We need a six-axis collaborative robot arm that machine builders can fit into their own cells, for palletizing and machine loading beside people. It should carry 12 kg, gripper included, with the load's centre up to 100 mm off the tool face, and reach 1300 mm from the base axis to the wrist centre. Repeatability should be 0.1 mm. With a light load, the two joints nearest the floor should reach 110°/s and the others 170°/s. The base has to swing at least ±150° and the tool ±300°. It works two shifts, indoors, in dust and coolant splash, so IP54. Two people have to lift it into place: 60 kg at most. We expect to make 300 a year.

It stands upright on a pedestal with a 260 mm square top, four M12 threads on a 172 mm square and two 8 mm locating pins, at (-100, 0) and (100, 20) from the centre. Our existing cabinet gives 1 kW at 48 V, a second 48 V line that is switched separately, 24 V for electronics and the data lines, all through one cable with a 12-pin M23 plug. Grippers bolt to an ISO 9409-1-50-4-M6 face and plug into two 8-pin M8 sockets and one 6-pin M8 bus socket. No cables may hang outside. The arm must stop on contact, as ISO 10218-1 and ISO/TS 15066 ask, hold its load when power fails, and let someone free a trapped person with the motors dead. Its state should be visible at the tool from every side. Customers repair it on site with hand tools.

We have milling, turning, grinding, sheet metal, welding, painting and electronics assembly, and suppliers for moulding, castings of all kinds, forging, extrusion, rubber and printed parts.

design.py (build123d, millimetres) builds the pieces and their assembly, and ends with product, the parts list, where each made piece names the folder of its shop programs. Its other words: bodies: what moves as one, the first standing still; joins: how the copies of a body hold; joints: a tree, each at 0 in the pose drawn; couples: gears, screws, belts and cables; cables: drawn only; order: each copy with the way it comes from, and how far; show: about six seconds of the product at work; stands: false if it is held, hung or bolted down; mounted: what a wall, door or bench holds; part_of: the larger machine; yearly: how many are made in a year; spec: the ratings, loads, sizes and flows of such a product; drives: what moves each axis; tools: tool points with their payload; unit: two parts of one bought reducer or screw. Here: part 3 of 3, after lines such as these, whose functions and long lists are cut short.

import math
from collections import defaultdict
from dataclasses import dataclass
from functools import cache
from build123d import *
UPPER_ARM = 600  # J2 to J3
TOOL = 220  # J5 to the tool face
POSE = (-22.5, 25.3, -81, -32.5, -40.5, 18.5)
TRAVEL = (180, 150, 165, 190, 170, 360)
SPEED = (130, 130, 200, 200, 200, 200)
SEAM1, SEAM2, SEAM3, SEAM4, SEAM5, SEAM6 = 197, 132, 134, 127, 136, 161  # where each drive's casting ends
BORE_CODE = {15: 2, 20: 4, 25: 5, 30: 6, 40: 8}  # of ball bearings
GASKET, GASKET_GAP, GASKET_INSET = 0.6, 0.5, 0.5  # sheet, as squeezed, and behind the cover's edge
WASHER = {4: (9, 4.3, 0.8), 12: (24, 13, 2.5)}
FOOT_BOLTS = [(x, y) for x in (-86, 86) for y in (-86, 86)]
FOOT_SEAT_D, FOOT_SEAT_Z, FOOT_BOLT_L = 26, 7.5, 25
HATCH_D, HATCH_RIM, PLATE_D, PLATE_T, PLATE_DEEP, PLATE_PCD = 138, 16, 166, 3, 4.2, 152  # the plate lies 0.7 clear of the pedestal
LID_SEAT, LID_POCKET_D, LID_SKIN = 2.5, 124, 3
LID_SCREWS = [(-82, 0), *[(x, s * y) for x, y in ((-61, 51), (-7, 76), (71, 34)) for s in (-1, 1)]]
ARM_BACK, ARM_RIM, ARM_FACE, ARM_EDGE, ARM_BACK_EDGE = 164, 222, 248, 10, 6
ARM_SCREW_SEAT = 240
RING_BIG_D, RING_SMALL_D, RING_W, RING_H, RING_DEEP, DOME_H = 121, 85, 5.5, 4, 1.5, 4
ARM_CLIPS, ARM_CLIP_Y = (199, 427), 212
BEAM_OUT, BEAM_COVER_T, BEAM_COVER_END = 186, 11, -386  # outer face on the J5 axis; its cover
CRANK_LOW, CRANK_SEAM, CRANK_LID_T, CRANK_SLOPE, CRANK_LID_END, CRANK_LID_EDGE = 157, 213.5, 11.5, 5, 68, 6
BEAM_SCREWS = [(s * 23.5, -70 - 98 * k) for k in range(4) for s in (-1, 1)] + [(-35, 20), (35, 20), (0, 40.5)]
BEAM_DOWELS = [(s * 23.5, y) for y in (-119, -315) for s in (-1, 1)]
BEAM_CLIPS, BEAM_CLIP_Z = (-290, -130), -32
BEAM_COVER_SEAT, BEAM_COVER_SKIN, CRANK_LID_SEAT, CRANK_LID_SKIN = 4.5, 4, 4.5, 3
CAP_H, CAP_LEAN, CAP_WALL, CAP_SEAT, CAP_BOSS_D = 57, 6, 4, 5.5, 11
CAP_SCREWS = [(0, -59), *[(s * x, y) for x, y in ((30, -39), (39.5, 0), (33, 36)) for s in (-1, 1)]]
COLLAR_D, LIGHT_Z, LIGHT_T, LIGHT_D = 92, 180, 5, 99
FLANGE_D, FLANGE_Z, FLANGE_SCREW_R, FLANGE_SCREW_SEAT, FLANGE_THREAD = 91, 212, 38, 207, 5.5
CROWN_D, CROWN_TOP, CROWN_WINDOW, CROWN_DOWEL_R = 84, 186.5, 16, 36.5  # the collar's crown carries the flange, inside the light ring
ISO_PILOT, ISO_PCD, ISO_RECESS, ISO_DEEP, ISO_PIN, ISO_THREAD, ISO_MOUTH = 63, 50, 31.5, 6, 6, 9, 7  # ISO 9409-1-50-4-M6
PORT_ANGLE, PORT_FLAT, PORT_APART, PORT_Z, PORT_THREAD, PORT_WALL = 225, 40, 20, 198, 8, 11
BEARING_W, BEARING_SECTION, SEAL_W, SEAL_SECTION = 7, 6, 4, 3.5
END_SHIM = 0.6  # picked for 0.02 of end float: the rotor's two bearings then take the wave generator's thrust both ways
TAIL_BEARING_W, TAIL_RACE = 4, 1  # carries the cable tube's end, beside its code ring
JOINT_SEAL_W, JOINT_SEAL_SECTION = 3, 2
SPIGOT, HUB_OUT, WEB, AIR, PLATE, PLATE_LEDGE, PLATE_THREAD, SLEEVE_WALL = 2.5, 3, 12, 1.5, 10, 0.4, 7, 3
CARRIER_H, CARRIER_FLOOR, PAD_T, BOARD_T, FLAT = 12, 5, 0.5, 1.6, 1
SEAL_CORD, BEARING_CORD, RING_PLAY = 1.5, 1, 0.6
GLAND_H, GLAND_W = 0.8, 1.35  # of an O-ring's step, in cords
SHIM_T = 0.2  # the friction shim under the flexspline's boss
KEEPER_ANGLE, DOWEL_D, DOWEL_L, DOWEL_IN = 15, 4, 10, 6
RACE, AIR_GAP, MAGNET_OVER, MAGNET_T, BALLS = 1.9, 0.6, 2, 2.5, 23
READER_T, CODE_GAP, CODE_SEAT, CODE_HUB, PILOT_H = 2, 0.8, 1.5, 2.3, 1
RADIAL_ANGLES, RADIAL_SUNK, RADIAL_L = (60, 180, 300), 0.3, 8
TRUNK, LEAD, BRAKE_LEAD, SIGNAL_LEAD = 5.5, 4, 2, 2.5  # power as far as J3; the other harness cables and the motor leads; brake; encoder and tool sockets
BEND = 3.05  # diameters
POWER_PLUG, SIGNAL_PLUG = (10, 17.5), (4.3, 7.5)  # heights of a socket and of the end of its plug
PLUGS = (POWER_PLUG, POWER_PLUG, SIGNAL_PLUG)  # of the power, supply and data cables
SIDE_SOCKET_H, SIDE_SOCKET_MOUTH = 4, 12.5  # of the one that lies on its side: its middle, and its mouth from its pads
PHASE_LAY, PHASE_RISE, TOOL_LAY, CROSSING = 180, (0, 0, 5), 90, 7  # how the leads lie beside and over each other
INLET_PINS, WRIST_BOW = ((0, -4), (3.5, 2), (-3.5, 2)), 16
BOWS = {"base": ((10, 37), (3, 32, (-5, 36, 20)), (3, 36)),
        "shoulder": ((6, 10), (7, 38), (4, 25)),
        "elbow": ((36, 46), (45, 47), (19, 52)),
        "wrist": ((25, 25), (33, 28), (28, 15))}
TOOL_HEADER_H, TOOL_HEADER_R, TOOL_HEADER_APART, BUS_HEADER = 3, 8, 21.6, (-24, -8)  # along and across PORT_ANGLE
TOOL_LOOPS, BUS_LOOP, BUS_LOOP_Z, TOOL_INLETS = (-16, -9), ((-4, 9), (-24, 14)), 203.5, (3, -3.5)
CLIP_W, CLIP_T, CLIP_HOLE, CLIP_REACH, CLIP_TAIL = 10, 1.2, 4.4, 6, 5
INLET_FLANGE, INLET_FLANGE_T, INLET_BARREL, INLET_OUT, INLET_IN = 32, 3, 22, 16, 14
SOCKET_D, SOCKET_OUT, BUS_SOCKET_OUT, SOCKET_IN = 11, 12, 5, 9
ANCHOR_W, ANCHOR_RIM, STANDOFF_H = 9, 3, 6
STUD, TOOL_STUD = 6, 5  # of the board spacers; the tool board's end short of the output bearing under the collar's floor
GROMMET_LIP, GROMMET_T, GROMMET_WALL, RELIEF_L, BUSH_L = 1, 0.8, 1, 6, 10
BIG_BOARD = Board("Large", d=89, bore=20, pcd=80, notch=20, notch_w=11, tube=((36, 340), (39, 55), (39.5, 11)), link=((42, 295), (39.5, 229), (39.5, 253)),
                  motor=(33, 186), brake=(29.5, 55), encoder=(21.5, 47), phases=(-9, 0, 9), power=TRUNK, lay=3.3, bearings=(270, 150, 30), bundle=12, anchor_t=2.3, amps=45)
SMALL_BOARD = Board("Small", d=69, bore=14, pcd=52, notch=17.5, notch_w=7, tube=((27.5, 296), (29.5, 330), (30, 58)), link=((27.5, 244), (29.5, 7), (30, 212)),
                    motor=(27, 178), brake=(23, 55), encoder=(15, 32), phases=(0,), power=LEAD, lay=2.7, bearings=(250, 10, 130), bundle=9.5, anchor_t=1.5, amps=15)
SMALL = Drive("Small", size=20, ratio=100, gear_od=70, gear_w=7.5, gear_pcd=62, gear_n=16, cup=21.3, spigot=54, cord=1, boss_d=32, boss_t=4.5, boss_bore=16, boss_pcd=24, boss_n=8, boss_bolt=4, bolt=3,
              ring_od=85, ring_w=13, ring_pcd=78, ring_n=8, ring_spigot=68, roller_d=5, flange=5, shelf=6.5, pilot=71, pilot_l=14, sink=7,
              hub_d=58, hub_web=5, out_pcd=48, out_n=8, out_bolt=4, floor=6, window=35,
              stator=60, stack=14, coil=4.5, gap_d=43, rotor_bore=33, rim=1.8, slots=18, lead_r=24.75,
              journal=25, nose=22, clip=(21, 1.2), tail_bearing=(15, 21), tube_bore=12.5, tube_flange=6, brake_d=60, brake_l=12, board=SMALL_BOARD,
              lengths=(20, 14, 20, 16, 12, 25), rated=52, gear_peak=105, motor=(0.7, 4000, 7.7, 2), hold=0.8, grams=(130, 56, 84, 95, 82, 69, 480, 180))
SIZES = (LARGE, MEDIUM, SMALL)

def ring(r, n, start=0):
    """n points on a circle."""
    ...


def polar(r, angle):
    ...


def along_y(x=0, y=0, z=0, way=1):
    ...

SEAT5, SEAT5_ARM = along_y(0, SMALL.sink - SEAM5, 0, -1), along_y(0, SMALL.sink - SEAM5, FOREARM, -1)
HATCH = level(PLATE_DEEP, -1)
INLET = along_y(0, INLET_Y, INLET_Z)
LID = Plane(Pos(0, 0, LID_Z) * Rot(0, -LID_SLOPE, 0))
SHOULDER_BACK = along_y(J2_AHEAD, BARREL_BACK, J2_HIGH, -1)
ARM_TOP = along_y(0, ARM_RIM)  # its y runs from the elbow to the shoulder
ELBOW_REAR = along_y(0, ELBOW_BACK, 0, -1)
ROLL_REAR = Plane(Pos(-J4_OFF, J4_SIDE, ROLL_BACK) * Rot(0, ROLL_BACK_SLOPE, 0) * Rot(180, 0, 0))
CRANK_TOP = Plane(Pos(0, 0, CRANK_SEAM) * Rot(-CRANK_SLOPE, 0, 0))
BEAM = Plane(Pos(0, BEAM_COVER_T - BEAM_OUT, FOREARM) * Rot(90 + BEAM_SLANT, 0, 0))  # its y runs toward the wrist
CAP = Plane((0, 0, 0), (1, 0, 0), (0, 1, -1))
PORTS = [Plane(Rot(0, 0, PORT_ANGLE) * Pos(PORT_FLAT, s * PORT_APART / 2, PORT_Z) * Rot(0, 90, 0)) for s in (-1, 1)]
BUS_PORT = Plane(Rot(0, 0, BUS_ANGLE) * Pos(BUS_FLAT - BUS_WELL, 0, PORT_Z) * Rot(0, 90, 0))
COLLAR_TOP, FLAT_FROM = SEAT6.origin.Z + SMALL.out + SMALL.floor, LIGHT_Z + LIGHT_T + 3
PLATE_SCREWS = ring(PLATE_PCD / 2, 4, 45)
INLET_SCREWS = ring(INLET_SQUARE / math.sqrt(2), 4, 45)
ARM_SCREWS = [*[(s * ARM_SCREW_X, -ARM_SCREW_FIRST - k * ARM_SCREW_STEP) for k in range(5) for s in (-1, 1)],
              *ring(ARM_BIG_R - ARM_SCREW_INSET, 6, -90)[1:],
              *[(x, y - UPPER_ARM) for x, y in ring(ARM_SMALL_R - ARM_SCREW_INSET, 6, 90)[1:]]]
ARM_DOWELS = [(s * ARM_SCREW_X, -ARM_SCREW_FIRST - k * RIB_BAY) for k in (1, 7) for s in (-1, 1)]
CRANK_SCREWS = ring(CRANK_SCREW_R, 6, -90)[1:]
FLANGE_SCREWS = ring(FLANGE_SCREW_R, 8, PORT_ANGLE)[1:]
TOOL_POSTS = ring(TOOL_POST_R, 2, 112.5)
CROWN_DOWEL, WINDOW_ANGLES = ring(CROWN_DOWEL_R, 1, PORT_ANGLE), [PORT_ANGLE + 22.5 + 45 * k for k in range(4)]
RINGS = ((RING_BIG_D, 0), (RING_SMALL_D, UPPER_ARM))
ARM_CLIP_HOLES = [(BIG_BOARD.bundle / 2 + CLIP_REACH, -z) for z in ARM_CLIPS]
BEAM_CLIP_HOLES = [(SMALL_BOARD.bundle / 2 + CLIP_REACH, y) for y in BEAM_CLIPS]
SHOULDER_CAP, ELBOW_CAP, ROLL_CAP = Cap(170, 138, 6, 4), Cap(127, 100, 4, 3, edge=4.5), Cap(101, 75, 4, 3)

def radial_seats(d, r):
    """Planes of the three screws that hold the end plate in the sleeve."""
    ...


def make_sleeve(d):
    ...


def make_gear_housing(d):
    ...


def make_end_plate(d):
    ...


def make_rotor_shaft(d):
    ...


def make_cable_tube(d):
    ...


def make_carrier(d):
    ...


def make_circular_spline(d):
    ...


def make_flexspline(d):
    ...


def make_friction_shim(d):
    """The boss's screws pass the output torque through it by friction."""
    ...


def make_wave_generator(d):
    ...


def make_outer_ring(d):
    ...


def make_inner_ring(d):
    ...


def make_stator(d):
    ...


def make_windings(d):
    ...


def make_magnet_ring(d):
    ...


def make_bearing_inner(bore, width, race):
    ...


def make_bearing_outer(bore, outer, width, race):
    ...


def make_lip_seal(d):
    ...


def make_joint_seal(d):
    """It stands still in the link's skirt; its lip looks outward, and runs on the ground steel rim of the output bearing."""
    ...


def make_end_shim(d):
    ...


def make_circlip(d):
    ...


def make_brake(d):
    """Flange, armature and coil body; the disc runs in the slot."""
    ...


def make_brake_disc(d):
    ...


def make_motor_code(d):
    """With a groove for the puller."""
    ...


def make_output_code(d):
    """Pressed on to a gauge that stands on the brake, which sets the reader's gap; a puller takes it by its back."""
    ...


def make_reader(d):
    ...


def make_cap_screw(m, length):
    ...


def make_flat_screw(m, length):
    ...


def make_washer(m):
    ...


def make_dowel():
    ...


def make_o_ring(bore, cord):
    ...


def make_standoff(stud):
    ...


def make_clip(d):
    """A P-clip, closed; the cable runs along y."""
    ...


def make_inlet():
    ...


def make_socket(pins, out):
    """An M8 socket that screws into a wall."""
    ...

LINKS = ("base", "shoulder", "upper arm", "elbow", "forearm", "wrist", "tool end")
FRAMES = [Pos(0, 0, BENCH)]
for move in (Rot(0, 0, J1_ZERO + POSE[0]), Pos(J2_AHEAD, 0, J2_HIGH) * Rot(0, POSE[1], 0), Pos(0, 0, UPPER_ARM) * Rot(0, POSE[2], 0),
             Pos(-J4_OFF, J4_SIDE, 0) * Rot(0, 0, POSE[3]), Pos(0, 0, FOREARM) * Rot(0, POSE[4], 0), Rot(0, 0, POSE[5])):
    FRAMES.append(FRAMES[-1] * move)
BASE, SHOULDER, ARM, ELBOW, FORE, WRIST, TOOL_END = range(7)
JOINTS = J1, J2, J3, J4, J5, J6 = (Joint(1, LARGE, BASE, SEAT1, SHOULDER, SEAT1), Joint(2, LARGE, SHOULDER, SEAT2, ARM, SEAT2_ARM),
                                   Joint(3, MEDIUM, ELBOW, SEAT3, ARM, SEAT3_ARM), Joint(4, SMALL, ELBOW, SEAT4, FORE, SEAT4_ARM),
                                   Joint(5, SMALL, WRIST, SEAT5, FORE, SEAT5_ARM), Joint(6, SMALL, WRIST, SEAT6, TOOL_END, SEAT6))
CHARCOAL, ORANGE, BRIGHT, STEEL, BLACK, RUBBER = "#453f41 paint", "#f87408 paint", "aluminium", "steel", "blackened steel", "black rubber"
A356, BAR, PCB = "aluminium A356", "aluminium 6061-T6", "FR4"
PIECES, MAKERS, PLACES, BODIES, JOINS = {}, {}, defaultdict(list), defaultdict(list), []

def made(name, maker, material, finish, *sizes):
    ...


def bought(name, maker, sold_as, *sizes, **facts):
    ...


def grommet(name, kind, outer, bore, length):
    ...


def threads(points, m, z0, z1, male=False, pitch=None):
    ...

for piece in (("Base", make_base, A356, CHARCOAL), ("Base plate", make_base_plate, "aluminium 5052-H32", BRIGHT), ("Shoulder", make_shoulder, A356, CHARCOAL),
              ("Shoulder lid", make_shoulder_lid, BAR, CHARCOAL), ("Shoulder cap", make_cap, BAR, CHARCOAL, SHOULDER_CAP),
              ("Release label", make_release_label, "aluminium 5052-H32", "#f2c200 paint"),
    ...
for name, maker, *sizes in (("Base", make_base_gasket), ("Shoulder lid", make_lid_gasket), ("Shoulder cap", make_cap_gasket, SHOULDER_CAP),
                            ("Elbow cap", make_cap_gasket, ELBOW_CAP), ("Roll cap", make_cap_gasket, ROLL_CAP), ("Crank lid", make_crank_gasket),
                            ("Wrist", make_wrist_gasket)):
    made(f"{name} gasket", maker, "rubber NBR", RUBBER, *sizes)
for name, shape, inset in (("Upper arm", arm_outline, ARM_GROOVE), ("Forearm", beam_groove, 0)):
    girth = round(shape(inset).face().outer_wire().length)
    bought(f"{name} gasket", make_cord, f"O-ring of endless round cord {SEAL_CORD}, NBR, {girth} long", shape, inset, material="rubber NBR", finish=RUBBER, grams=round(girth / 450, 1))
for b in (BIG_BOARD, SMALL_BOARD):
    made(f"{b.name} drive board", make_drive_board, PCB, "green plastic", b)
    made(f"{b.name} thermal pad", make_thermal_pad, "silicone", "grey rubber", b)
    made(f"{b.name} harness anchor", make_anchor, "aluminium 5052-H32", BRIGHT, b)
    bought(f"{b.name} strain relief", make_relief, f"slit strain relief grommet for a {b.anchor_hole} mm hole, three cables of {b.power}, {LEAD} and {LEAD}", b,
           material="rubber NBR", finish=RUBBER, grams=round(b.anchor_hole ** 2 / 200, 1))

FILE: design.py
for d in SIZES:
    for name, maker, material, finish in (("sleeve", make_sleeve, BAR, BRIGHT), ("gear housing", make_gear_housing, BAR, BRIGHT), ("end plate", make_end_plate, BAR, BRIGHT),
                                          ("rotor shaft", make_rotor_shaft, "alloy steel 42CrMo4", STEEL), ("cable tube", make_cable_tube, "aluminium 7075-T6", BRIGHT),
                                          ("board carrier", make_carrier, BAR, BRIGHT)):
        made(f"{d.name} {name}", maker, material, finish, d)
    gear = f"strain wave reducer, hollow high torque cup set {d.size}, {d.ratio} to 1, {d.gear_peak} N m peak"
    motor = f"frameless torque motor {d.stator} x {d.stack}, bore {d.rotor_bore}, {d.motor[0]} N m, {d.motor[3]} N m peak, wound for {d.motor[1]} rpm at 48 V, {d.motor[2]} A, with thermistor"
    output = f"crossed roller bearing with bolted rings, lip and ground rim, {d.boss_bore} x {d.ring_od} x {d.ring_w}, rollers {d.roller_d}, static moment {d.race_moment:.0f} N m"
    bearing = f"deep groove ball bearing 68{BORE_CODE[d.journal]:02}-2Z, {d.journal} x {d.bearing_d} x {BEARING_W}"
    tail_bearing = f"deep groove ball bearing 67{BORE_CODE[d.tail_bearing[0]]:02}-2Z, {d.tail_bearing[0]} x {d.tail_bearing[1]} x {TAIL_BEARING_W}"
    brake = f"thin spring-applied brake with flange, {d.hold} N m, 48 V {d.brake_d // 7} W, bore {d.tail}"
    encoder = f"dual absolute magnetic ring encoder, 5 V, 20 bit, multi-turn with a stored count, press-fit rings of bore {d.tail - 1} and {d.tube}"
    tapped_ring = threads(d.out_holes, d.out_bolt, d.out, d.out - d.out_thread)
    spline_g, cup_g, plug_g, stack_g, coil_g, magnet_g, output_g, brake_g = d.grams
    for name, maker, sold_as, material, finish, grams, *more in (
            ("circular spline", make_circular_spline, gear, "ductile iron", STEEL, spline_g), ("flexspline", make_flexspline, gear, "steel", STEEL, cup_g),
            ("wave generator", make_wave_generator, gear, "steel", STEEL, plug_g),
            ("friction shim", make_friction_shim, f"diamond coated friction shim {d.boss_d} x {d.boss_bore} x {SHIM_T}, friction 0.5", "steel", STEEL, round(d.boss_d ** 2 / 1200, 1)),
            ("stator", make_stator, motor, "steel", STEEL, stack_g), ("windings", make_windings, motor, "copper", "copper", coil_g),
            ("magnet ring", make_magnet_ring, motor, "steel", "chrome", magnet_g),
            ("output bearing outer ring", make_outer_ring, output, "steel", STEEL, round(0.42 * output_g)),
            ("output bearing inner ring", make_inner_ring, output, "steel", STEEL, round(0.58 * output_g), ("threads", tapped_ring)),
            ("brake", make_brake, brake, "steel", BLACK, round(0.92 * brake_g)), ("brake disc", make_brake_disc, brake, "steel", STEEL, round(0.08 * brake_g)),
            ("motor code ring", make_motor_code, encoder, "steel", BLACK, d.tail // 2), ("output code ring", make_output_code, encoder, "steel", BLACK, d.tail // 6),
            ("encoder reader", make_reader, encoder, PCB, "green plastic", d.tail // 4),
            ("lip seal", make_lip_seal, f"rotary lip seal G {d.journal} x {d.journal + 7} x {SEAL_W}, NBR", "rubber NBR", RUBBER, 3),
            ("joint seal", make_joint_seal, f"thin rotary lip seal {d.ring_od} x {d.seal_seat} x {JOINT_SEAL_W}, NBR with a PTFE faced lip", "rubber NBR", RUBBER, d.ring_od // 40),
            ("bearing shim", make_end_shim, f"bearing shim ring {d.bearing_d - 4} x {d.bearing_d - 0.2}, picked from 0.5 to 0.7", "steel", STEEL, round(d.journal / 30, 1)),
            ("circlip", make_circlip, f"shaft circlip DIN 471 {d.nose} x {d.clip[1]}", "spring steel", BLACK, d.nose ** 2 // 280, ("flexible", True))):
        bought(f"{d.name} {name}", maker, sold_as, d, material=material, finish=finish, grams=grams, **dict(more))
    bought(f"{d.name} gear O-ring", make_o_ring, f"ORING {d.spigot}x{d.cord}", d.spigot, d.cord)
    bought(f"{d.name} bearing O-ring", make_o_ring, f"ORING {d.ring_spigot}x{BEARING_CORD}", d.ring_spigot, BEARING_CORD)
    for name, sold_as, (bore, outer), width, race in (("rotor", bearing, (d.journal, d.bearing_d), BEARING_W, RACE), ("tail", tail_bearing, d.tail_bearing, TAIL_BEARING_W, TAIL_RACE)):
        grams = (outer ** 2 - bore ** 2) * width / 235
        bought(f"{d.name} {name} bearing outer ring", make_bearing_outer, sold_as, bore, outer, width, race, material="steel", finish=STEEL, grams=round(0.65 * grams, 1))
        bought(f"{d.name} {name} bearing inner ring", make_bearing_inner, sold_as, bore, width, race, material="steel", finish=STEEL, grams=round(0.35 * grams, 1))
    grommet(f"{d.name} motor grommet", "split sleeve grommet", d.lead_way, d.lead_way - 2 * GROMMET_WALL, PLATE)
    grommet(f"{d.name} harness grommet", "split sleeve grommet", d.tube_bore, d.tube_bore - 2 * GROMMET_WALL, BUSH_L)
bought("Light ring seal", make_o_ring, f"ORING {CROWN_D}x{SEAL_CORD}", CROWN_D, SEAL_CORD)

# Each socket comes with its own O-ring, which isn't drawn
socket_thread = threads([(0, 0)], PORT_THREAD, 0, -SOCKET_IN, True, 1)
bought("Supply socket", make_inlet, "hybrid flange socket M23, 12 pins, 60 V 30 A, earth pin bonded to the shell, IP67", material="brass", finish="nickel", grams=75)
bought("Tool socket", make_socket, "screw-in socket M8 A-coded, 8 pins, 30 V 1.5 A a pin, IP67", 8, SOCKET_OUT, material="brass", finish="nickel", grams=7, threads=socket_thread)
bought("Bus socket", make_socket, "screw-in socket M8, 6 pins, shielded, 30 V 1.5 A a pin, IP67", 6, BUS_SOCKET_OUT, material="brass", finish="nickel", grams=5, threads=socket_thread)

for name, stud in (("Standoff", STUD), ("Tool standoff", TOOL_STUD)):
    bought(name, make_standoff, f"brass board spacer M3, {STANDOFF_H} high, with a stud {stud} long", stud, material="brass", finish="brass", grams=1.3,
           threads=threads([(0, 0)], 3, 0, -stud, True) + threads([(0, 0)], 3, STANDOFF_H, STANDOFF_H - 4.5))
bought("Dowel", make_dowel, f"ISO2338 {DOWEL_D}x{DOWEL_L}")
bought("Foot washer", make_washer, "ISO7089 M12", 12)
bought("Foot bolt", make_cap_screw, f"ISO4762 M12x{FOOT_BOLT_L}", 12, FOOT_BOLT_L, finish=BLACK, hosted=True)
bought("Clip washer", make_washer, "ISO7089 M4", 4)
for name, size in (("Large cable clip", BIG_BOARD.bundle), ("Small cable clip", SMALL_BOARD.bundle)):
    bought(name, make_clip, f"nylon P-clip {size} mm, {CLIP_W} wide, M4, black", size, material="PA6", finish="black plastic", grams=round(size / 10, 1), flexible=True)


def cap_screw(m, length):
    return bought(f"Cap screw M{m}x{length}", make_cap_screw, f"ISO4762 M{m}x{length}", m, length, finish=BLACK)


def flat_screw(m, length):
    return bought(f"Flat screw M{m}x{length}", make_flat_screw, f"ISO10642 M{m}x{length}", m, length, finish=BLACK)


def copies(name):
    maker, sizes = MAKERS[name]
    shape = maker(*sizes)
    return [place * shape for place in PLACES[name]]


# ================================================================ where each copy goes, and in which order
def spot(frame, point=(0, 0, 0)):
    return [round(v, 4) for v in (frame * Pos(*point)).position]


def way(frame, direction=(0, 0, 1)):
    return [round(v, 6) for v in (frame * Pos(*direction)).position - frame.position]


def put(name, body, frame, z=0, points=((0, 0),)):
    """Places a piece at points of a frame; gives the names of the copies."""
    first = len(PLACES[name])
    PLACES[name] += [frame * Pos(x, y, z) for x, y in points]
    names = [f"{name}-{k + 1}" for k in range(first, len(PLACES[name]))]
    BODIES[LINKS[body] if isinstance(body, int) else body] += names
    return names


def step(names, frame, side, travel):
    """The copies come along the frame's z, from its plus or its minus side."""
    return {"put": names, "from": way(frame, (0, 0, side)), "travel": travel}


def fit(name, body, frame, travel, z=0, points=((0, 0),), side=1):
    return step(put(name, body, frame, z, points), frame, side, travel)


def screws(m, length, body, frame, z, points):
    return fit(cap_screw(m, length), body, frame, length + 12, z, points)


def group(name, steps):
    return {"group": name, "steps": steps}


PARTS = {}


def cartridge(j):
    """Builds a joint's drive on the bench and screws it into its link."""
    d, fixed, moving, rotor = j.drive, j.fixed, j.moving, j.rotor
    rear, long = fixed * Rot(180, 0, 0), d.out - d.tube_end + 10
    _, keeper_l, spline_l, cup_l, _, brake_l = d.lengths
    p = PARTS[j.name] = {}
    for name in ("sleeve", "stator", "windings", "end plate", "brake", "circular spline", "gear housing", "output bearing outer ring", "board carrier", "encoder reader"):
        p[name] = put(f"{d.name} {name}", j.housing, fixed)
    for name in ("rotor shaft", "magnet ring", "wave generator", "brake disc", "motor code ring"):
        p[name] = put(f"{d.name} {name}", rotor, fixed)
    for name in ("output bearing inner ring", "friction shim", "flexspline", "cable tube", "output code ring"):
        p[name] = put(f"{d.name} {name}", j.output, moving)
    front, back = (put(f"{d.name} rotor bearing inner ring", rotor, fixed, z) + put(f"{d.name} rotor bearing outer ring", j.housing, fixed, z) for z in (d.web_rear, d.plate_front - BEARING_W))
    tail = put(f"{d.name} tail bearing outer ring", j.housing, fixed, d.reader_z - TAIL_BEARING_W) + put(f"{d.name} tail bearing inner ring", j.output, moving, d.reader_z - TAIL_BEARING_W)
    seal = put(f"{d.name} lip seal", j.housing, fixed, d.web_front - SEAL_W)
    dowel, seat_dowel = put("Dowel", j.output, moving, d.out - DOWEL_IN, d.dowel_hole), put("Dowel", j.housing, fixed, -DOWEL_IN, d.seat_dowel())
    motor_grommet = put(f"{d.name} motor grommet", j.housing, rear, -d.plate_front, [(0, d.lead_r)])
    bush = put(f"{d.name} harness grommet", j.output, moving * Rot(180, 0, 0), -d.tube_top)
    anchor = put(f"{d.board.name} harness anchor", j.housing, j.board, BOARD_T + STANDOFF_H)
    relief = put(f"{d.board.name} strain relief", j.housing, j.board * Rot(180, 0, 0), -d.board.anchor_top)
    for a, b, kind in ((p["stator"], p["sleeve"], "glue"), (p["magnet ring"], p["rotor shaft"], "glue"), (front, p["rotor shaft"], "press"), (back, p["rotor shaft"], "press"),
                       (seal, p["sleeve"], "press"), (dowel, p["output bearing inner ring"], "press"), (seat_dowel, [f"{LINKS[j.housing].capitalize()}-1"], "press"),
                       (p["wave generator"], p["rotor shaft"], "press"), (p["motor code ring"], p["rotor shaft"], "press"), (p["output code ring"], p["cable tube"], "press"),
                       (tail, p["board carrier"], "press"), (motor_grommet, p["end plate"], "press"), (bush, p["cable tube"], "press"), (relief, anchor, "press")):
        JOINS.append([a[0], b[0], kind])
    return [step(seat_dowel, fixed, 1, 50), group(f"{j.name} drive", [
        {"put": p["sleeve"]},
        step(seal, fixed, 1, 15),
        step(p["stator"] + p["windings"], fixed, -1, 60),
        group(rotor, [{"put": p["rotor shaft"]}, step(p["magnet ring"], fixed, -1, 80), step(front, fixed, 1, 45), step(back, fixed, -1, 40)]),
        step([f"@{rotor}"], fixed, -1, 100),
        fit(f"{d.name} bearing shim", j.housing, fixed, 35, d.plate_front - BEARING_W - END_SHIM, side=-1),
        group(f"{j.name} end plate", [{"put": p["end plate"]}, step(motor_grommet, fixed, 1, 15)]),
        step([f"@{j.name} end plate"], fixed, -1, 40),
        *[fit(flat_screw(3, RADIAL_L), j.housing, fixed * seat.location, 15) for seat in radial_seats(d, d.sleeve_d / 2 - RADIAL_SUNK)],
        step(p["wave generator"], fixed, 1, 30),
        fit(f"{d.name} circlip", rotor, fixed, 10, d.gear_front),
        fit(f"{d.name} gear O-ring", j.housing, fixed, 30, d.gear_rear - GLAND_H * d.cord / 2),
        # the splines are meshed first, while the cup is round; they go over the wave generator together, while the shaft, still without its brake, is turned by hand
        group(f"{j.name} splines", [{"put": p["flexspline"]}, step(p["cable tube"], fixed, -1, 60), step(p["circular spline"], fixed, -1, long)]),
        step([f"@{j.name} splines"], fixed, 1, long),
        fit(f"{d.name} gear O-ring", j.housing, fixed, 15, d.gear_front + GLAND_H * d.cord / 2),
        step(p["gear housing"], fixed, 1, 20),
        *([screws(d.bolt, spline_l, j.housing, fixed, d.gear_front + d.shelf, d.gear_holes)] if d.gear_holes else []),
        fit(f"{d.name} bearing O-ring", j.housing, fixed, 15, d.ring_z - GLAND_H * BEARING_CORD / 2),
        step(p["friction shim"], fixed, 1, 15),
        step(p["output bearing inner ring"] + p["output bearing outer ring"], fixed, 1, 15),
        step(dowel, fixed, 1, 15),
        screws(d.bolt, keeper_l, j.housing, fixed, d.ring_seat, d.keeper_holes),
        screws(d.boss_bolt, cup_l, j.output, moving, d.ring_z + d.hub_web, d.boss_holes),
        step(p["brake"] + p["brake disc"], fixed, -1, 45),
        step(p["output code ring"], fixed, -1, 20),
        step(p["motor code ring"], fixed, -1, 20),
        group(f"{j.name} reader", [
            {"put": p["board carrier"]},
            step(tail, fixed, 1, 15),
            step(p["encoder reader"], fixed, 1, 15),
            screws(2, 5, j.housing, fixed, d.reader_z + READER_T, [(x, -y) for x, y in d.reader_holes])]),
        step([f"@{j.name} reader"], fixed, -1, 25),
        screws(3, brake_l, j.housing, rear, -d.reader_z, d.brake_holes),
        fit(f"{d.board.name} thermal pad", j.housing, rear, 15, -d.carrier_rear),
        fit(f"{d.board.name} drive board", j.housing, j.board, 15),
        screws(3, 8, j.housing, j.board, BOARD_T, d.board.holes[:-1]),
        fit("Standoff", j.housing, j.board, 15, BOARD_T, d.board.holes[-1:]),
        group(f"{j.name} anchor", [{"put": anchor}, step(relief, fixed, -1, 15)]),
        step([f"@{j.name} anchor"], fixed, -1, 20),
        screws(3, round(d.board.anchor_t + 3.6), j.housing, j.board, d.board.anchor_top, d.board.holes[-1:]),
        step(bush, fixed, 1, 30)]),
        step([f"@{j.name} drive"], fixed, 1, long + 20),
        screws(d.bolt, d.lengths[0], j.housing, fixed, d.ring_seat, d.mount_holes)]


def sealed(name, body, *joints):
    """A link with the seals of these joints pressed into its skirts."""
    link, steps = put(name, body, FRAMES[body]), []
    for j in joints:
        steps.append(fit(f"{j.drive.name} joint seal", body, j.moving, 30, j.drive.seal_z - JOINT_SEAL_W / 2, side=-1))
        JOINS.append([steps[-1]["put"][0], link[0], "press"])
    return group(f"sealed {LINKS[body]}", [{"put": link}, *steps])


def output_screws(j):
    d = j.drive
    return screws(d.out_bolt, d.lengths[4], j.output, j.moving, d.out + d.floor, d.out_holes)


def cover(name, gasket_name, body, plane, m, length, seat, points, lift=GASKET_GAP):
    """A cover on its gasket. lift: how far the cover's own origin lies above the plane; seat: the screw heads above that origin."""
    frame = FRAMES[body] * plane.location
    return [fit(gasket_name, body, frame, 20, (GASKET_GAP - GASKET) / 2), fit(name, body, frame, 30, lift), screws(m, length, body, frame, lift + seat, points)]


def dowelled(name, body, plane, points):
    """The dowels and the cord under a long cover, which closes its link to a box."""
    frame = FRAMES[body] * plane.location
    return [fit("Dowel", body, frame, 15, -DOWEL_IN, points), fit(f"{name} gasket", body, frame, 20)]


def clips(name, size, body, plane, holes):
    frame = FRAMES[body] * plane.location
    return [fit(name, body, frame, 60, 0, [(x - size / 2 - CLIP_REACH, y) for x, y in holes]), fit("Clip washer", body, frame, 60, 2 * CLIP_T, holes),
            screws(4, 10, body, frame, 2 * CLIP_T + WASHER[4][2], holes)]


tool_frame, arm_frame = FRAMES[TOOL_END], FRAMES[ARM]
# The harness is threaded before the covers close, and its slit strain reliefs and grommets go on round it then; they are listed with their cartridges
ORDER = [
    {"put": put("Base", BASE, FRAMES[BASE])},
    fit("Supply socket", BASE, FRAMES[BASE] * INLET.location, 30),
    screws(3, 8, BASE, FRAMES[BASE] * INLET.location, INLET_FLANGE_T, INLET_SCREWS),
    *cartridge(J1),
    fit("Base gasket", BASE, FRAMES[BASE] * HATCH.location, 20, (GASKET_GAP - GASKET) / 2),
    fit("Base plate", BASE, FRAMES[BASE] * HATCH.location, 20, GASKET_GAP),
    fit(flat_screw(4, 10), BASE, FRAMES[BASE] * HATCH.location, 20, GASKET_GAP + PLATE_T, PLATE_SCREWS),
    fit("Foot washer", BASE, FRAMES[BASE], 20, FOOT_SEAT_Z, FOOT_BOLTS),
    fit("Foot bolt", BASE, FRAMES[BASE], 40, FOOT_SEAT_Z + WASHER[12][2], FOOT_BOLTS),
    sealed("Shoulder", SHOULDER, J1),
    step(["@sealed shoulder"], J1.moving, 1, 40),
    output_screws(J1),
    *cartridge(J2),
    sealed("Upper arm", ARM, J2, J3),
    step(["@sealed upper arm"], J2.moving, 1, 40),
    output_screws(J2),
    group("elbow", [{"put": put("Elbow", ELBOW, FRAMES[ELBOW])}, *cartridge(J3), *cartridge(J4)]),
    step(["@elbow"], J3.moving, -1, 60),
    output_screws(J3),
    sealed("Forearm", FORE, J4, J5),
    step(["@sealed forearm"], J4.moving, 1, 40),
    output_screws(J4),
    group("wrist", [{"put": put("Wrist", WRIST, FRAMES[WRIST])}, *cartridge(J5), *cartridge(J6)]),
    step(["@wrist"], J5.moving, -1, 50),
    output_screws(J5),
    sealed("Tool collar", TOOL_END, J6),
    step(["@sealed tool end"], tool_frame, 1, 30),
    output_screws(J6),
    fit("Dowel", TOOL_END, tool_frame, 15, CROWN_TOP - DOWEL_IN, CROWN_DOWEL),
    fit("Light ring seal", TOOL_END, tool_frame, 20, LIGHT_Z + GLAND_H * SEAL_CORD / 2),
    fit("Light ring", TOOL_END, tool_frame, 20),
    fit("Light ring seal", TOOL_END, tool_frame, 20, LIGHT_Z + LIGHT_T - GLAND_H * SEAL_CORD / 2),
    fit("Tool standoff", TOOL_END, tool_frame, 20, COLLAR_TOP, TOOL_POSTS),
    fit("Tool board", TOOL_END, tool_frame, 20, COLLAR_TOP + STANDOFF_H),
    screws(3, 5, TOOL_END, tool_frame, COLLAR_TOP + STANDOFF_H + BOARD_T, TOOL_POSTS),
    group("flange", [{"put": put("Tool flange", TOOL_END, tool_frame)}, *[fit("Tool socket", TOOL_END, tool_frame * port.location, 20) for port in PORTS],
                     fit("Bus socket", TOOL_END, tool_frame * BUS_PORT.location, 25)]),
    step(["@flange"], tool_frame, 1, 30),
    screws(3, 25, TOOL_END, tool_frame, FLANGE_SCREW_SEAT, FLANGE_SCREWS),
    *clips("Large cable clip", BIG_BOARD.bundle, ARM, along_y(0, ARM_CLIP_Y), ARM_CLIP_HOLES),
    *clips("Small cable clip", SMALL_BOARD.bundle, FORE, BEAM.offset(BEAM_CLIP_Z), BEAM_CLIP_HOLES),
    *cover("Shoulder lid", "Shoulder lid gasket", SHOULDER, LID, 4, 10, LID_SEAT, LID_SCREWS),
    *[s for name, c, body, plane in (("Shoulder cap", SHOULDER_CAP, SHOULDER, SHOULDER_BACK), ("Elbow cap", ELBOW_CAP, ELBOW, ELBOW_REAR), ("Roll cap", ROLL_CAP, ELBOW, ROLL_REAR))
      for s in cover(name, f"{name} gasket", body, plane, c.m, 10, c.seat, c.screws)],
    fit("Release label", SHOULDER, FRAMES[SHOULDER] * SHOULDER_BACK.location, 15, GASKET_GAP + SHOULDER_CAP.t),
    *dowelled("Upper arm", ARM, ARM_TOP, ARM_DOWELS),
    step(put("Upper arm cover", ARM, arm_frame), J2.moving, 1, 30),
    screws(4, 25, ARM, arm_frame * along_y().location, ARM_SCREW_SEAT, ARM_SCREWS),
    *[fit(name, ARM, arm_frame * along_y(0, ARM_FACE - RING_DEEP, z).location, 15) for name, (_, z) in zip(("Large trim ring", "Small trim ring"), RINGS)],
    *cover("Crank lid", "Crank lid gasket", FORE, CRANK_TOP, 3, 10, CRANK_LID_SEAT, CRANK_SCREWS),
    *dowelled("Forearm", FORE, BEAM, BEAM_DOWELS),
    fit("Forearm cover", FORE, FRAMES[FORE] * BEAM.location, 30),
    screws(3, 10, FORE, FRAMES[FORE] * BEAM.location, BEAM_COVER_SEAT, BEAM_SCREWS),
    *cover("Wrist cap", "Wrist gasket", WRIST, CAP, 3, 10, CAP_SEAT, CAP_SCREWS, 0),
]
JOINS += [[f"{size} trim ring-1", "Upper arm cover-1", "glue"] for size in ("Large", "Small")]
JOINS.append(["Release label-1", "Shoulder cap-1", "glue"])

# ================================================================ cables
def route(d, finish, *corners):
    """A cable along corners (link, point), each rounded to its least bend radius."""
    points, through = [Vector(point) for _, point in corners], []

    def pin(link, point, direction):
        if not through or (point - Vector(through[-1][1])).length > 1:
            through.append([LINKS[link], [round(v, 3) for v in point], [round(v, 5) for v in direction]])

    pin(corners[0][0], points[0], (points[1] - points[0]).normalized())
    for (link, _), before, here, after in zip(corners[1:], points, points[1:], points[2:]):
        coming, going = (here - before).normalized(), (after - here).normalized()
        turn, radius = math.radians(coming.get_angle(going)), BEND * d
        start, n = here - coming * radius * math.tan(turn / 2), math.ceil(turn / 0.6 - 0.01)
        inward = (going - coming * going.dot(coming)).normalized() if n else coming
        for angle in (turn * k / max(n, 1) for k in range(n + 1)):
            pin(link, start + coming * radius * math.sin(angle) + inward * radius * (1 - math.cos(angle)), coming * math.cos(angle) + inward * math.sin(angle))
    pin(corners[-1][0], points[-1], (points[-1] - points[-2]).normalized())
    return {"d": d, "finish": finish, "through": through}


def on(link, *point, plane=Plane.XY):
    return link, spot(FRAMES[link] * plane.location, point)


def over_board(j, place, high):
    return j.housing, spot(j.board, (*place, BOARD_T + high))


def loop(j, d, place, plug, other, higher=0):
    """Out of a socket on the board, and over to another place."""
    top = plug[1] + BEND * d + higher
    return [over_board(j, place, plug[0]), over_board(j, place, top), over_board(j, other, top)]


def through_tube(j, k, toward, *middle, turns=0):
    """Cable k, from its socket on the board through the strain relief and down the cable tube, and on beside the bundle's middle line.
    It is laid round the axis on the way, so that the power cable leaves the tube on the side `toward`, in the output link."""
    d, b, axis = j.drive, j.drive.board, Vector(way(j.fixed))
    start, mouth = Vector(spot(j.fixed, (0, 0, d.tube_end))), Vector(spot(j.moving, (0, 0, d.tube_top)))
    power, aside = (Vector(way(j.board, (*b.lanes[n], 0))) for n in (0, k))
    lay = power.get_signed_angle(Vector(way(FRAMES[j.output], toward)), axis) + 360 * turns
    corners, steps = loop(j, b.cables[k], polar(*b.tube[k]), PLUGS[k], b.lanes[k], max(0, b.anchor_top - PLUGS[k][1])), 2 + int(abs(lay) / 45)
    for n in range(steps + 1):
        corners.append((j.housing if 2 * n < steps else j.output, start + (mouth - start) * n / steps + aside.rotate(Axis((0, 0, 0), axis), lay * n / steps)))
    aside, line = aside.rotate(Axis((0, 0, 0), axis), lay), [mouth, *(Vector(point) for _, point in middle)]
    for before, here, after in zip(line, line[1:], [*line[2:], 2 * line[-1] - line[-2]]):
        coming, going = (here - before).normalized(), (after - here).normalized()
        mitre = aside - coming * aside.dot(coming + going) / coming.dot(coming + going)
        corners.append((j.output, here + mitre))
        aside = mitre - going * mitre.dot(going)
    return corners


def from_link_socket(j, k, reach):
    """Out of the socket, and that far on. The large board's power socket lies on its side and opens outward; all others stand."""
    r, bearing = j.drive.board.link[k]
    if k == 0 and j.drive.board is BIG_BOARD:
        return [over_board(j, polar(r + away, bearing), SIDE_SOCKET_H) for away in (0, reach)]
    return [over_board(j, polar(r, bearing), high) for high in (PLUGS[k][0], reach)]


def crossing(k, one, other, lift):
    """Two ends of a cable, joined between their clips, where the data cable rises over the supply cable."""
    link, a, b = one[-1][0], Vector(one[-1][1]), Vector(other[-1][1])
    return [*one, *[(link, (a + b) / 2 + Vector(way(FRAMES[link], lift)))] * (k == 2), *other[::-1]]


def bow(link, k):
    """How far cable k runs straight from its two ends in this link, and its corners between them."""
    first, last, *corners = BOWS[LINKS[link]][k]
    return first, [on(link, *point) for point in corners], last


def between_boards(k, one, other):
    first, corners, last = bow(one.housing, k)
    return route(LEAD, RUBBER, *from_link_socket(one, k, first), *corners, *from_link_socket(other, k, last)[::-1])


def harness(k):
    """The lengths of the power (0), supply (1) or data (2) cable, from the base to the tool."""
    trunk, clear = BIG_BOARD.cables[k], CLIP_W + 5
    arm, beam = ARM_CLIP_Y + CLIP_T + BIG_BOARD.bundle / 2, BEAM_CLIP_Z + CLIP_T + SMALL_BOARD.bundle / 2
    first, corners, last = bow(BASE, k)
    base = [*[on(BASE, *INLET_PINS[k], -INLET_IN - z, plane=INLET) for z in (0, first)], *corners, *from_link_socket(J1, k, last)[::-1]]
    first, corners, last = bow(SHOULDER, k)
    shoulder = [*through_tube(J1, k, (0, 1, 0), on(SHOULDER, 0, 0, SEAM1 + first)), *corners, *from_link_socket(J2, k, last)[::-1]]
    upper_arm = crossing(k, through_tube(J2, k, (0, 0, 1), on(ARM, 0, arm, 0), on(ARM, 0, arm, ARM_CLIPS[0] + clear)),
                         through_tube(J3, k, (0, 0, -1), on(ARM, 0, arm, UPPER_ARM), on(ARM, 0, arm, ARM_CLIPS[1] - clear)), (0, CROSSING, 0))
    forearm = crossing(k, through_tube(J4, k, (0, 1, 0), on(FORE, 0, 0, (CRANK_LOW + CRANK_SEAM) / 2), *[on(FORE, 0, y, beam, plane=BEAM) for y in (BEAM_COVER_END, BEAM_CLIPS[0] + clear)]),
                       through_tube(J5, k, (0, 0, -1), on(FORE, 0, 0, SMALL.out + SMALL.floor + WRIST_BOW, plane=SEAT5_ARM), on(FORE, 0, -60, -4, plane=BEAM),
                                    *[on(FORE, 0, BEAM_CLIPS[1] + y, beam, plane=BEAM) for y in (clear, -clear)]), (0, -CROSSING, 0))
    lengths = [*[route(trunk, RUBBER, *corners) for corners in (base, shoulder, upper_arm)], between_boards(k, J3, J4), route(LEAD, RUBBER, *forearm), between_boards(k, J5, J6)]
    if k:  # the tool board takes no 48 V for motors; it goes in with its two cables plugged, which are then fed back through J6
        inlet = on(TOOL_END, *polar(TOOL_INLETS[k - 1], PORT_ANGLE), COLLAR_TOP + STANDOFF_H - PLUGS[k][0])
        lengths.append(route(LEAD, RUBBER, *through_tube(J6, k, (*polar(1, PORT_ANGLE + TOOL_LAY), 0), on(TOOL_END, 0, 0, SEAM6 + 5), turns=1), inlet))
    return lengths


def leads(j):
    """Of motor, brake and encoder, up through the notch in the board."""
    d, b = j.drive, j.drive.board
    socket, along = Vector(polar(*b.motor)), Vector(polar(1, b.motor[1] + 90))
    ways = ring(0.6 * LEAD * (len(b.phases) > 1), len(b.phases), PHASE_LAY)
    return [route(size, finish, *loop(j, size, tuple(place)[:2], plug, start, higher), over_board(j, start, d.board_top - z))
            for size, finish, place, plug, start, higher, z in (
                *[(LEAD, "red rubber", socket + along * s, POWER_PLUG, (x, d.lead_r + y), higher, d.stack_rear - d.coil) for s, (x, y), higher in zip(b.phases, ways, PHASE_RISE)],
                (BRAKE_LEAD, "blue rubber", polar(*b.brake), SIGNAL_PLUG, ((b.notch_w + BRAKE_LEAD + 0.8) / 2, min(d.lead_r + 6, d.brake_d / 2 - 2)), 0, d.brake_rear),
                (SIGNAL_LEAD, "grey rubber", polar(*b.encoder), SIGNAL_PLUG, (0, d.notch + 1.5), 0, d.reader_z))]


def tool_leads():
    """Each runs across the tool board and back: some 90 long, so that the flange can be held aside while they are plugged."""
    plane, top = Plane(Rot(0, 0, PORT_ANGLE)), COLLAR_TOP + STANDOFF_H + BOARD_T
    low, out = top + TOOL_HEADER_H, []
    for port, side, far in zip(PORTS, (-1, 1), TOOL_LOOPS):
        turn = ((far, side * PORT_APART / 2, PORT_Z), (far, -side * TOOL_HEADER_APART / 2, low), (TOOL_HEADER_R, -side * TOOL_HEADER_APART / 2, low))
        out.append([on(TOOL_END, 0, 0, -SOCKET_IN, plane=port), *[on(TOOL_END, *point, plane=plane) for point in turn]])
    rise = [on(TOOL_END, x, 0, -SOCKET_IN - z, plane=BUS_PORT) for x, z in ((0, 0), (0, 3), (PORT_Z - BUS_LOOP_Z, 12))]
    turn = [*[(*point, BUS_LOOP_Z) for point in (*BUS_LOOP, BUS_HEADER)], (*BUS_HEADER, top + SIGNAL_PLUG[0])]
    return [route(SIGNAL_LEAD, "grey rubber", *corners) for corners in (*out, [*rise, *[on(TOOL_END, *point, plane=plane) for point in turn]])]


# Rails, all from the controller's cabinet, where they are fused, through the supply socket, and on from board to board:
#   Motor rail, 48 V, 21 A lasting (the cabinet's 1 kW): the six bridges and nothing else; the braking resistor lies on the arm's side of its contactors.
#     The controller holds the tool to 1.2 m/s (near people to 0.45, and to 0.24 where it can strike a shin) and the rail to 1 kW: lifting 12 kg at full reach then takes 380 W. The top speeds are for a folded or lightly loaded arm.
#     Beyond J3 it is held to 10 A, and fused at that by F1 of the small drive board.
#   Brake rail, 48 V, 1.4 A, switched on its own by two safety relays in series: the six brake coils. On each board it also switches on the gate drivers' 12 V (Q8, Q9).
#   24 V, 5.4 A, always on: keeps the boards' logic alive, and feeds the tool board. That fuses the tool sockets at 3 A and 1.5 A (two pins a pole), the bus socket at 0.5 A.
#   12 V, 5 V and 3.3 V, 0.3 A: made on each drive board, for its gate drivers, encoders and controller.
# The stop button opens the two contactors and the two relays. Without the brake rail no coil and no gate driver has a supply, whatever the firmware does or the turning motors feed back.
# To free a person, a hold-to-run button on the pendant closes the relays alone: the joint that is chosen there is released while the motor rail stays dead.
#   The gate drivers then have their 12 V, and the lower three switches of that joint's bridge short its motor, so that the arm sinks slowly.
# The harness is three cables of loose, fine-stranded FEP wires in soft sleeves, each with keyed plugs that pass through the cable tubes; the plugs aren't drawn
#   Power (J1, J2 on each drive board): 18 AWG, four wires and Micro-Fit contacts a pole as far as J3 (5.3 A each), two beyond (5 A each).
#   Supply (J3, J4): 18 AWG for 24 V, return and brake rail. The returns share their current: 5.6 A a contact at most, of the 6.5 A that these housings bear.
#   Data (J5, J6): 28 AWG pairs for CAN, which ends in 120 ohms on the tool board, and for the EtherCAT of the tool's bus socket, in an earthed screen. All rails are extra-low voltage.
# A length is gripped at the drive board only. It runs loose through the tube and its grommet, and draws in from the bow beyond as it twists; in J6 it is laid with a spare turn.
# J7 takes the motor from the bridge Q1 to Q6 (red leads, each of six 20 AWG wires). Crest of the phase current, rated and greatest, the latter for 2 s:
#   joints 1 and 2, 30 and 45 A, and joint 3, 22 and 45 A, on six contacts a phase; joints 4 to 6, 7.7 and 15 A, on two.
# J8 takes the brake's coil, switched by Q7 and read back (blue lead), and the winding's thermistor; J9 the reader of both code rings (grey lead). There is no fan.
# The thermistor's two wires come up beside the red leads, and aren't drawn
CABLES = [*[cable for k in range(3) for cable in harness(k)], *[cable for j in JOINTS for cable in leads(j)], *tool_leads()]

if __name__ == "__main__":
    assembly = Compound(children=[
        *copies("Base"),  # Base
        *copies("Base plate"),  # Base plate
        *copies("Shoulder"),  # Shoulder
        *copies("Shoulder lid"),  # Shoulder lid
        *copies("Shoulder cap"),  # Shoulder cap
        *copies("Release label"),  # Release label
        *copies("Upper arm"),  # Upper arm
        *copies("Upper arm cover"),  # Upper arm cover
        *copies("Large trim ring"),  # Large trim ring
        *copies("Small trim ring"),  # Small trim ring
        *copies("Elbow"),  # Elbow
        *copies("Elbow cap"),  # Elbow cap
        *copies("Roll cap"),  # Roll cap
        *copies("Forearm"),  # Forearm
        *copies("Forearm cover"),  # Forearm cover
        *copies("Crank lid"),  # Crank lid
        *copies("Wrist"),  # Wrist
        *copies("Wrist cap"),  # Wrist cap
        *copies("Tool collar"),  # Tool collar
        *copies("Light ring"),  # Light ring
        *copies("Tool flange"),  # Tool flange
        *copies("Tool board"),  # Tool board
        *copies("Base gasket"),  # Base gasket
        *copies("Shoulder lid gasket"),  # Shoulder lid gasket
        *copies("Shoulder cap gasket"),  # Shoulder cap gasket
        *copies("Upper arm gasket"),  # Upper arm gasket
        *copies("Elbow cap gasket"),  # Elbow cap gasket
        *copies("Roll cap gasket"),  # Roll cap gasket
        *copies("Crank lid gasket"),  # Crank lid gasket
        *copies("Forearm gasket"),  # Forearm gasket
        *copies("Wrist gasket"),  # Wrist gasket
        *copies("Large drive board"),  # Large drive board
        *copies("Large thermal pad"),  # Large thermal pad
        *copies("Large harness anchor"),  # Large harness anchor
        *copies("Large strain relief"),  # Large strain relief
        *copies("Small drive board"),  # Small drive board
        *copies("Small thermal pad"),  # Small thermal pad
        *copies("Small harness anchor"),  # Small harness anchor
        *copies("Small strain relief"),  # Small strain relief
        *copies("Large sleeve"),  # Large sleeve
        *copies("Large gear housing"),  # Large gear housing
        *copies("Large end plate"),  # Large end plate
        *copies("Large rotor shaft"),  # Large rotor shaft
        *copies("Large cable tube"),  # Large cable tube
        *copies("Large board carrier"),  # Large board carrier
        *copies("Large circular spline"),  # Large circular spline
        *copies("Large flexspline"),  # Large flexspline
        *copies("Large wave generator"),  # Large wave generator
        *copies("Large friction shim"),  # Large friction shim
        *copies("Large stator"),  # Large stator
        *copies("Large windings"),  # Large windings
        *copies("Large magnet ring"),  # Large magnet ring
        *copies("Large output bearing outer ring"),  # Large output bearing outer ring
        *copies("Large output bearing inner ring"),  # Large output bearing inner ring
        *copies("Large rotor bearing outer ring"),  # Large rotor bearing outer ring
        *copies("Large rotor bearing inner ring"),  # Large rotor bearing inner ring
        *copies("Large brake"),  # Large brake
        *copies("Large brake disc"),  # Large brake disc
        *copies("Large motor code ring"),  # Large motor code ring
        *copies("Large output code ring"),  # Large output code ring
        *copies("Large encoder reader"),  # Large encoder reader
        *copies("Large lip seal"),  # Large lip seal
        *copies("Large bearing shim"),  # Large bearing shim
        *copies("Large tail bearing outer ring"),  # Large tail bearing outer ring
        *copies("Large tail bearing inner ring"),  # Large tail bearing inner ring
        *copies("Large circlip"),  # Large circlip
        *copies("Large gear O-ring"),  # Large gear O-ring
        *copies("Large bearing O-ring"),  # Large bearing O-ring
        *copies("Large joint seal"),  # Large joint seal
        *copies("Large motor grommet"),  # Large motor grommet
        *copies("Large harness grommet"),  # Large harness grommet
        *copies("Medium sleeve"),  # Medium sleeve
        *copies("Medium gear housing"),  # Medium gear housing
        *copies("Medium end plate"),  # Medium end plate
        *copies("Medium rotor shaft"),  # Medium rotor shaft
        *copies("Medium cable tube"),  # Medium cable tube
        *copies("Medium board carrier"),  # Medium board carrier
        *copies("Medium circular spline"),  # Medium circular spline
        *copies("Medium flexspline"),  # Medium flexspline
        *copies("Medium wave generator"),  # Medium wave generator
        *copies("Medium friction shim"),  # Medium friction shim
        *copies("Medium stator"),  # Medium stator
        *copies("Medium windings"),  # Medium windings
        *copies("Medium magnet ring"),  # Medium magnet ring
        *copies("Medium output bearing outer ring"),  # Medium output bearing outer ring
        *copies("Medium output bearing inner ring"),  # Medium output bearing inner ring
        *copies("Medium rotor bearing outer ring"),  # Medium rotor bearing outer ring
        *copies("Medium rotor bearing inner ring"),  # Medium rotor bearing inner ring
        *copies("Medium brake"),  # Medium brake
        *copies("Medium brake disc"),  # Medium brake disc
        *copies("Medium motor code ring"),  # Medium motor code ring
        *copies("Medium output code ring"),  # Medium output code ring
        *copies("Medium encoder reader"),  # Medium encoder reader
        *copies("Medium lip seal"),  # Medium lip seal
        *copies("Medium bearing shim"),  # Medium bearing shim
        *copies("Medium tail bearing outer ring"),  # Medium tail bearing outer ring
        *copies("Medium tail bearing inner ring"),  # Medium tail bearing inner ring
        *copies("Medium circlip"),  # Medium circlip
        *copies("Medium gear O-ring"),  # Medium gear O-ring

        *copies("Medium bearing O-ring"),  # Medium bearing O-ring
        *copies("Medium joint seal"),  # Medium joint seal
        *copies("Medium motor grommet"),  # Medium motor grommet
        *copies("Medium harness grommet"),  # Medium harness grommet
        *copies("Small sleeve"),  # Small sleeve
        *copies("Small gear housing"),  # Small gear housing
        *copies("Small end plate"),  # Small end plate
        *copies("Small rotor shaft"),  # Small rotor shaft
        *copies("Small cable tube"),  # Small cable tube
        *copies("Small board carrier"),  # Small board carrier
        *copies("Small circular spline"),  # Small circular spline
        *copies("Small flexspline"),  # Small flexspline
        *copies("Small wave generator"),  # Small wave generator
        *copies("Small friction shim"),  # Small friction shim
        *copies("Small stator"),  # Small stator
        *copies("Small windings"),  # Small windings
        *copies("Small magnet ring"),  # Small magnet ring
        *copies("Small output bearing outer ring"),  # Small output bearing outer ring
        *copies("Small output bearing inner ring"),  # Small output bearing inner ring
        *copies("Small rotor bearing outer ring"),  # Small rotor bearing outer ring
        *copies("Small rotor bearing inner ring"),  # Small rotor bearing inner ring
        *copies("Small brake"),  # Small brake
        *copies("Small brake disc"),  # Small brake disc
        *copies("Small motor code ring"),  # Small motor code ring
        *copies("Small output code ring"),  # Small output code ring
        *copies("Small encoder reader"),  # Small encoder reader
        *copies("Small lip seal"),  # Small lip seal
        *copies("Small bearing shim"),  # Small bearing shim
        *copies("Small tail bearing outer ring"),  # Small tail bearing outer ring
        *copies("Small tail bearing inner ring"),  # Small tail bearing inner ring
        *copies("Small circlip"),  # Small circlip
        *copies("Small gear O-ring"),  # Small gear O-ring
        *copies("Small bearing O-ring"),  # Small bearing O-ring
        *copies("Small joint seal"),  # Small joint seal
        *copies("Small motor grommet"),  # Small motor grommet
        *copies("Small harness grommet"),  # Small harness grommet
        *copies("Light ring seal"),  # Light ring seal
        *copies("Supply socket"),  # Supply socket
        *copies("Tool socket"),  # Tool socket
        *copies("Bus socket"),  # Bus socket
        *copies("Standoff"),  # Standoff
        *copies("Tool standoff"),  # Tool standoff
        *copies("Dowel"),  # Dowel
        *copies("Foot washer"),  # Foot washer
        *copies("Foot bolt"),  # Foot bolt
        *copies("Clip washer"),  # Clip washer
        *copies("Large cable clip"),  # Large cable clip
        *copies("Small cable clip"),  # Small cable clip
        *copies("Cap screw M2x5"),  # Cap screw M2x5
        *copies("Cap screw M3x5"),  # Cap screw M3x5
        *copies("Cap screw M3x6"),  # Cap screw M3x6
        *copies("Cap screw M3x8"),  # Cap screw M3x8
        *copies("Cap screw M3x10"),  # Cap screw M3x10
        *copies("Cap screw M3x14"),  # Cap screw M3x14
        *copies("Cap screw M3x20"),  # Cap screw M3x20
        *copies("Cap screw M3x25"),  # Cap screw M3x25
        *copies("Cap screw M3x30"),  # Cap screw M3x30
        *copies("Cap screw M3x35"),  # Cap screw M3x35
        *copies("Cap screw M4x10"),  # Cap screw M4x10
        *copies("Cap screw M4x12"),  # Cap screw M4x12
        *copies("Cap screw M4x16"),  # Cap screw M4x16
        *copies("Cap screw M4x25"),  # Cap screw M4x25
        *copies("Cap screw M5x25"),  # Cap screw M5x25
        *copies("Cap screw M5x60"),  # Cap screw M5x60
        *copies("Cap screw M5x70"),  # Cap screw M5x70
        *copies("Cap screw M6x20"),  # Cap screw M6x20
        *copies("Cap screw M6x25"),  # Cap screw M6x25
        *copies("Cap screw M6x30"),  # Cap screw M6x30
        *copies("Cap screw M6x35"),  # Cap screw M6x35
        *copies("Cap screw M8x25"),  # Cap screw M8x25
        *copies("Flat screw M3x8"),  # Flat screw M3x8
        *copies("Flat screw M4x10"),  # Flat screw M4x10
    ])

product = {
    "name": "Six-axis collaborative robot arm, 12 kg at 1300 mm",
    "yearly": 300,
    "pieces": PIECES,
    "bodies": {name: BODIES[name] for name in (*LINKS, *(j.rotor for j in JOINTS))},
    "joins": JOINS,
    # the ranges are the controller's, safety-rated; it also stops links that close on each other 100 apart, which leaves room for a hand
    "joints": [*[{"name": j.name, "type": "hinge", "on": LINKS[j.n - 1], "moves": LINKS[j.n], "at": spot(j.fixed, (0, 0, j.drive.race_z)), "axis": j.axis, "range": [-travel - pose, travel - pose]}
                 for j, travel, pose in zip(JOINTS, TRAVEL, POSE)],
               *[{"name": j.rotor, "type": "hinge", "on": LINKS[j.housing], "moves": j.rotor, "at": spot(j.fixed, (0, 0, j.drive.stack_front)), "axis": j.axis} for j in JOINTS]],
    # the output turns against the rotor; where the cartridge rides on the outer link, the two signs cancel
    "couples": [{"follows": j.rotor, "drive": j.name, "ratio": j.drive.ratio * (j.housing - j.output), "unit": True,
                 "between": PARTS[j.name]["wave generator"] + PARTS[j.name]["flexspline" if j.output > j.housing else "circular spline"]} for j in JOINTS],
    # rated: the motor's lasting torque through the gear, at 74%; peak: what the board's current limit gives, which is less than motor and gear bear
    "drives": [{"joint": j.name, "by": PARTS[j.name]["stator"] + PARTS[j.name]["magnet ring"], "rated": j.drive.rated, "peak": j.drive.peak, "speed": speed, "brake": True}
               for j, speed in zip(JOINTS, SPEED)],
    "tools": [{"on": "Tool flange-1", "at": spot(tool_frame, (0, 0, TOOL)), "payload_kg": 12}],
    "cables": CABLES,
    "order": ORDER,
    "show": [{"move": {"J2": 15, "J3": -25, "J4": -POSE[3], "J5": -35}, "seconds": 1.2},
             {"move": {"J2": 0, "J3": 10, "J6": 90}, "seconds": 0.8},
             {"move": {"J1": 185, "J2": -45, "J3": 20, "J4": 120, "J5": -20, "J6": 200}, "seconds": 1.8},
             {"move": {"J2": -70, "J3": 25, "J4": -POSE[3], "J5": -30, "J6": -60}, "seconds": 1.2},
             {"light": True, "seconds": 0.4},
             {"move": {j.name: 0 for j in JOINTS}, "seconds": 1.8}],
    "stands": False,
    "mounted": ["Base-1", *(f"Foot bolt-{k + 1}" for k in range(len(FOOT_BOLTS)))],
    "part_of": "robot cell with its pedestal and controller",
    "spec": {"grams": 53000, "volts": 48, "watts": 1000, "ip": 54, "mates": [["Tool flange-1", f"PCD {ISO_PCD}"]]},
}
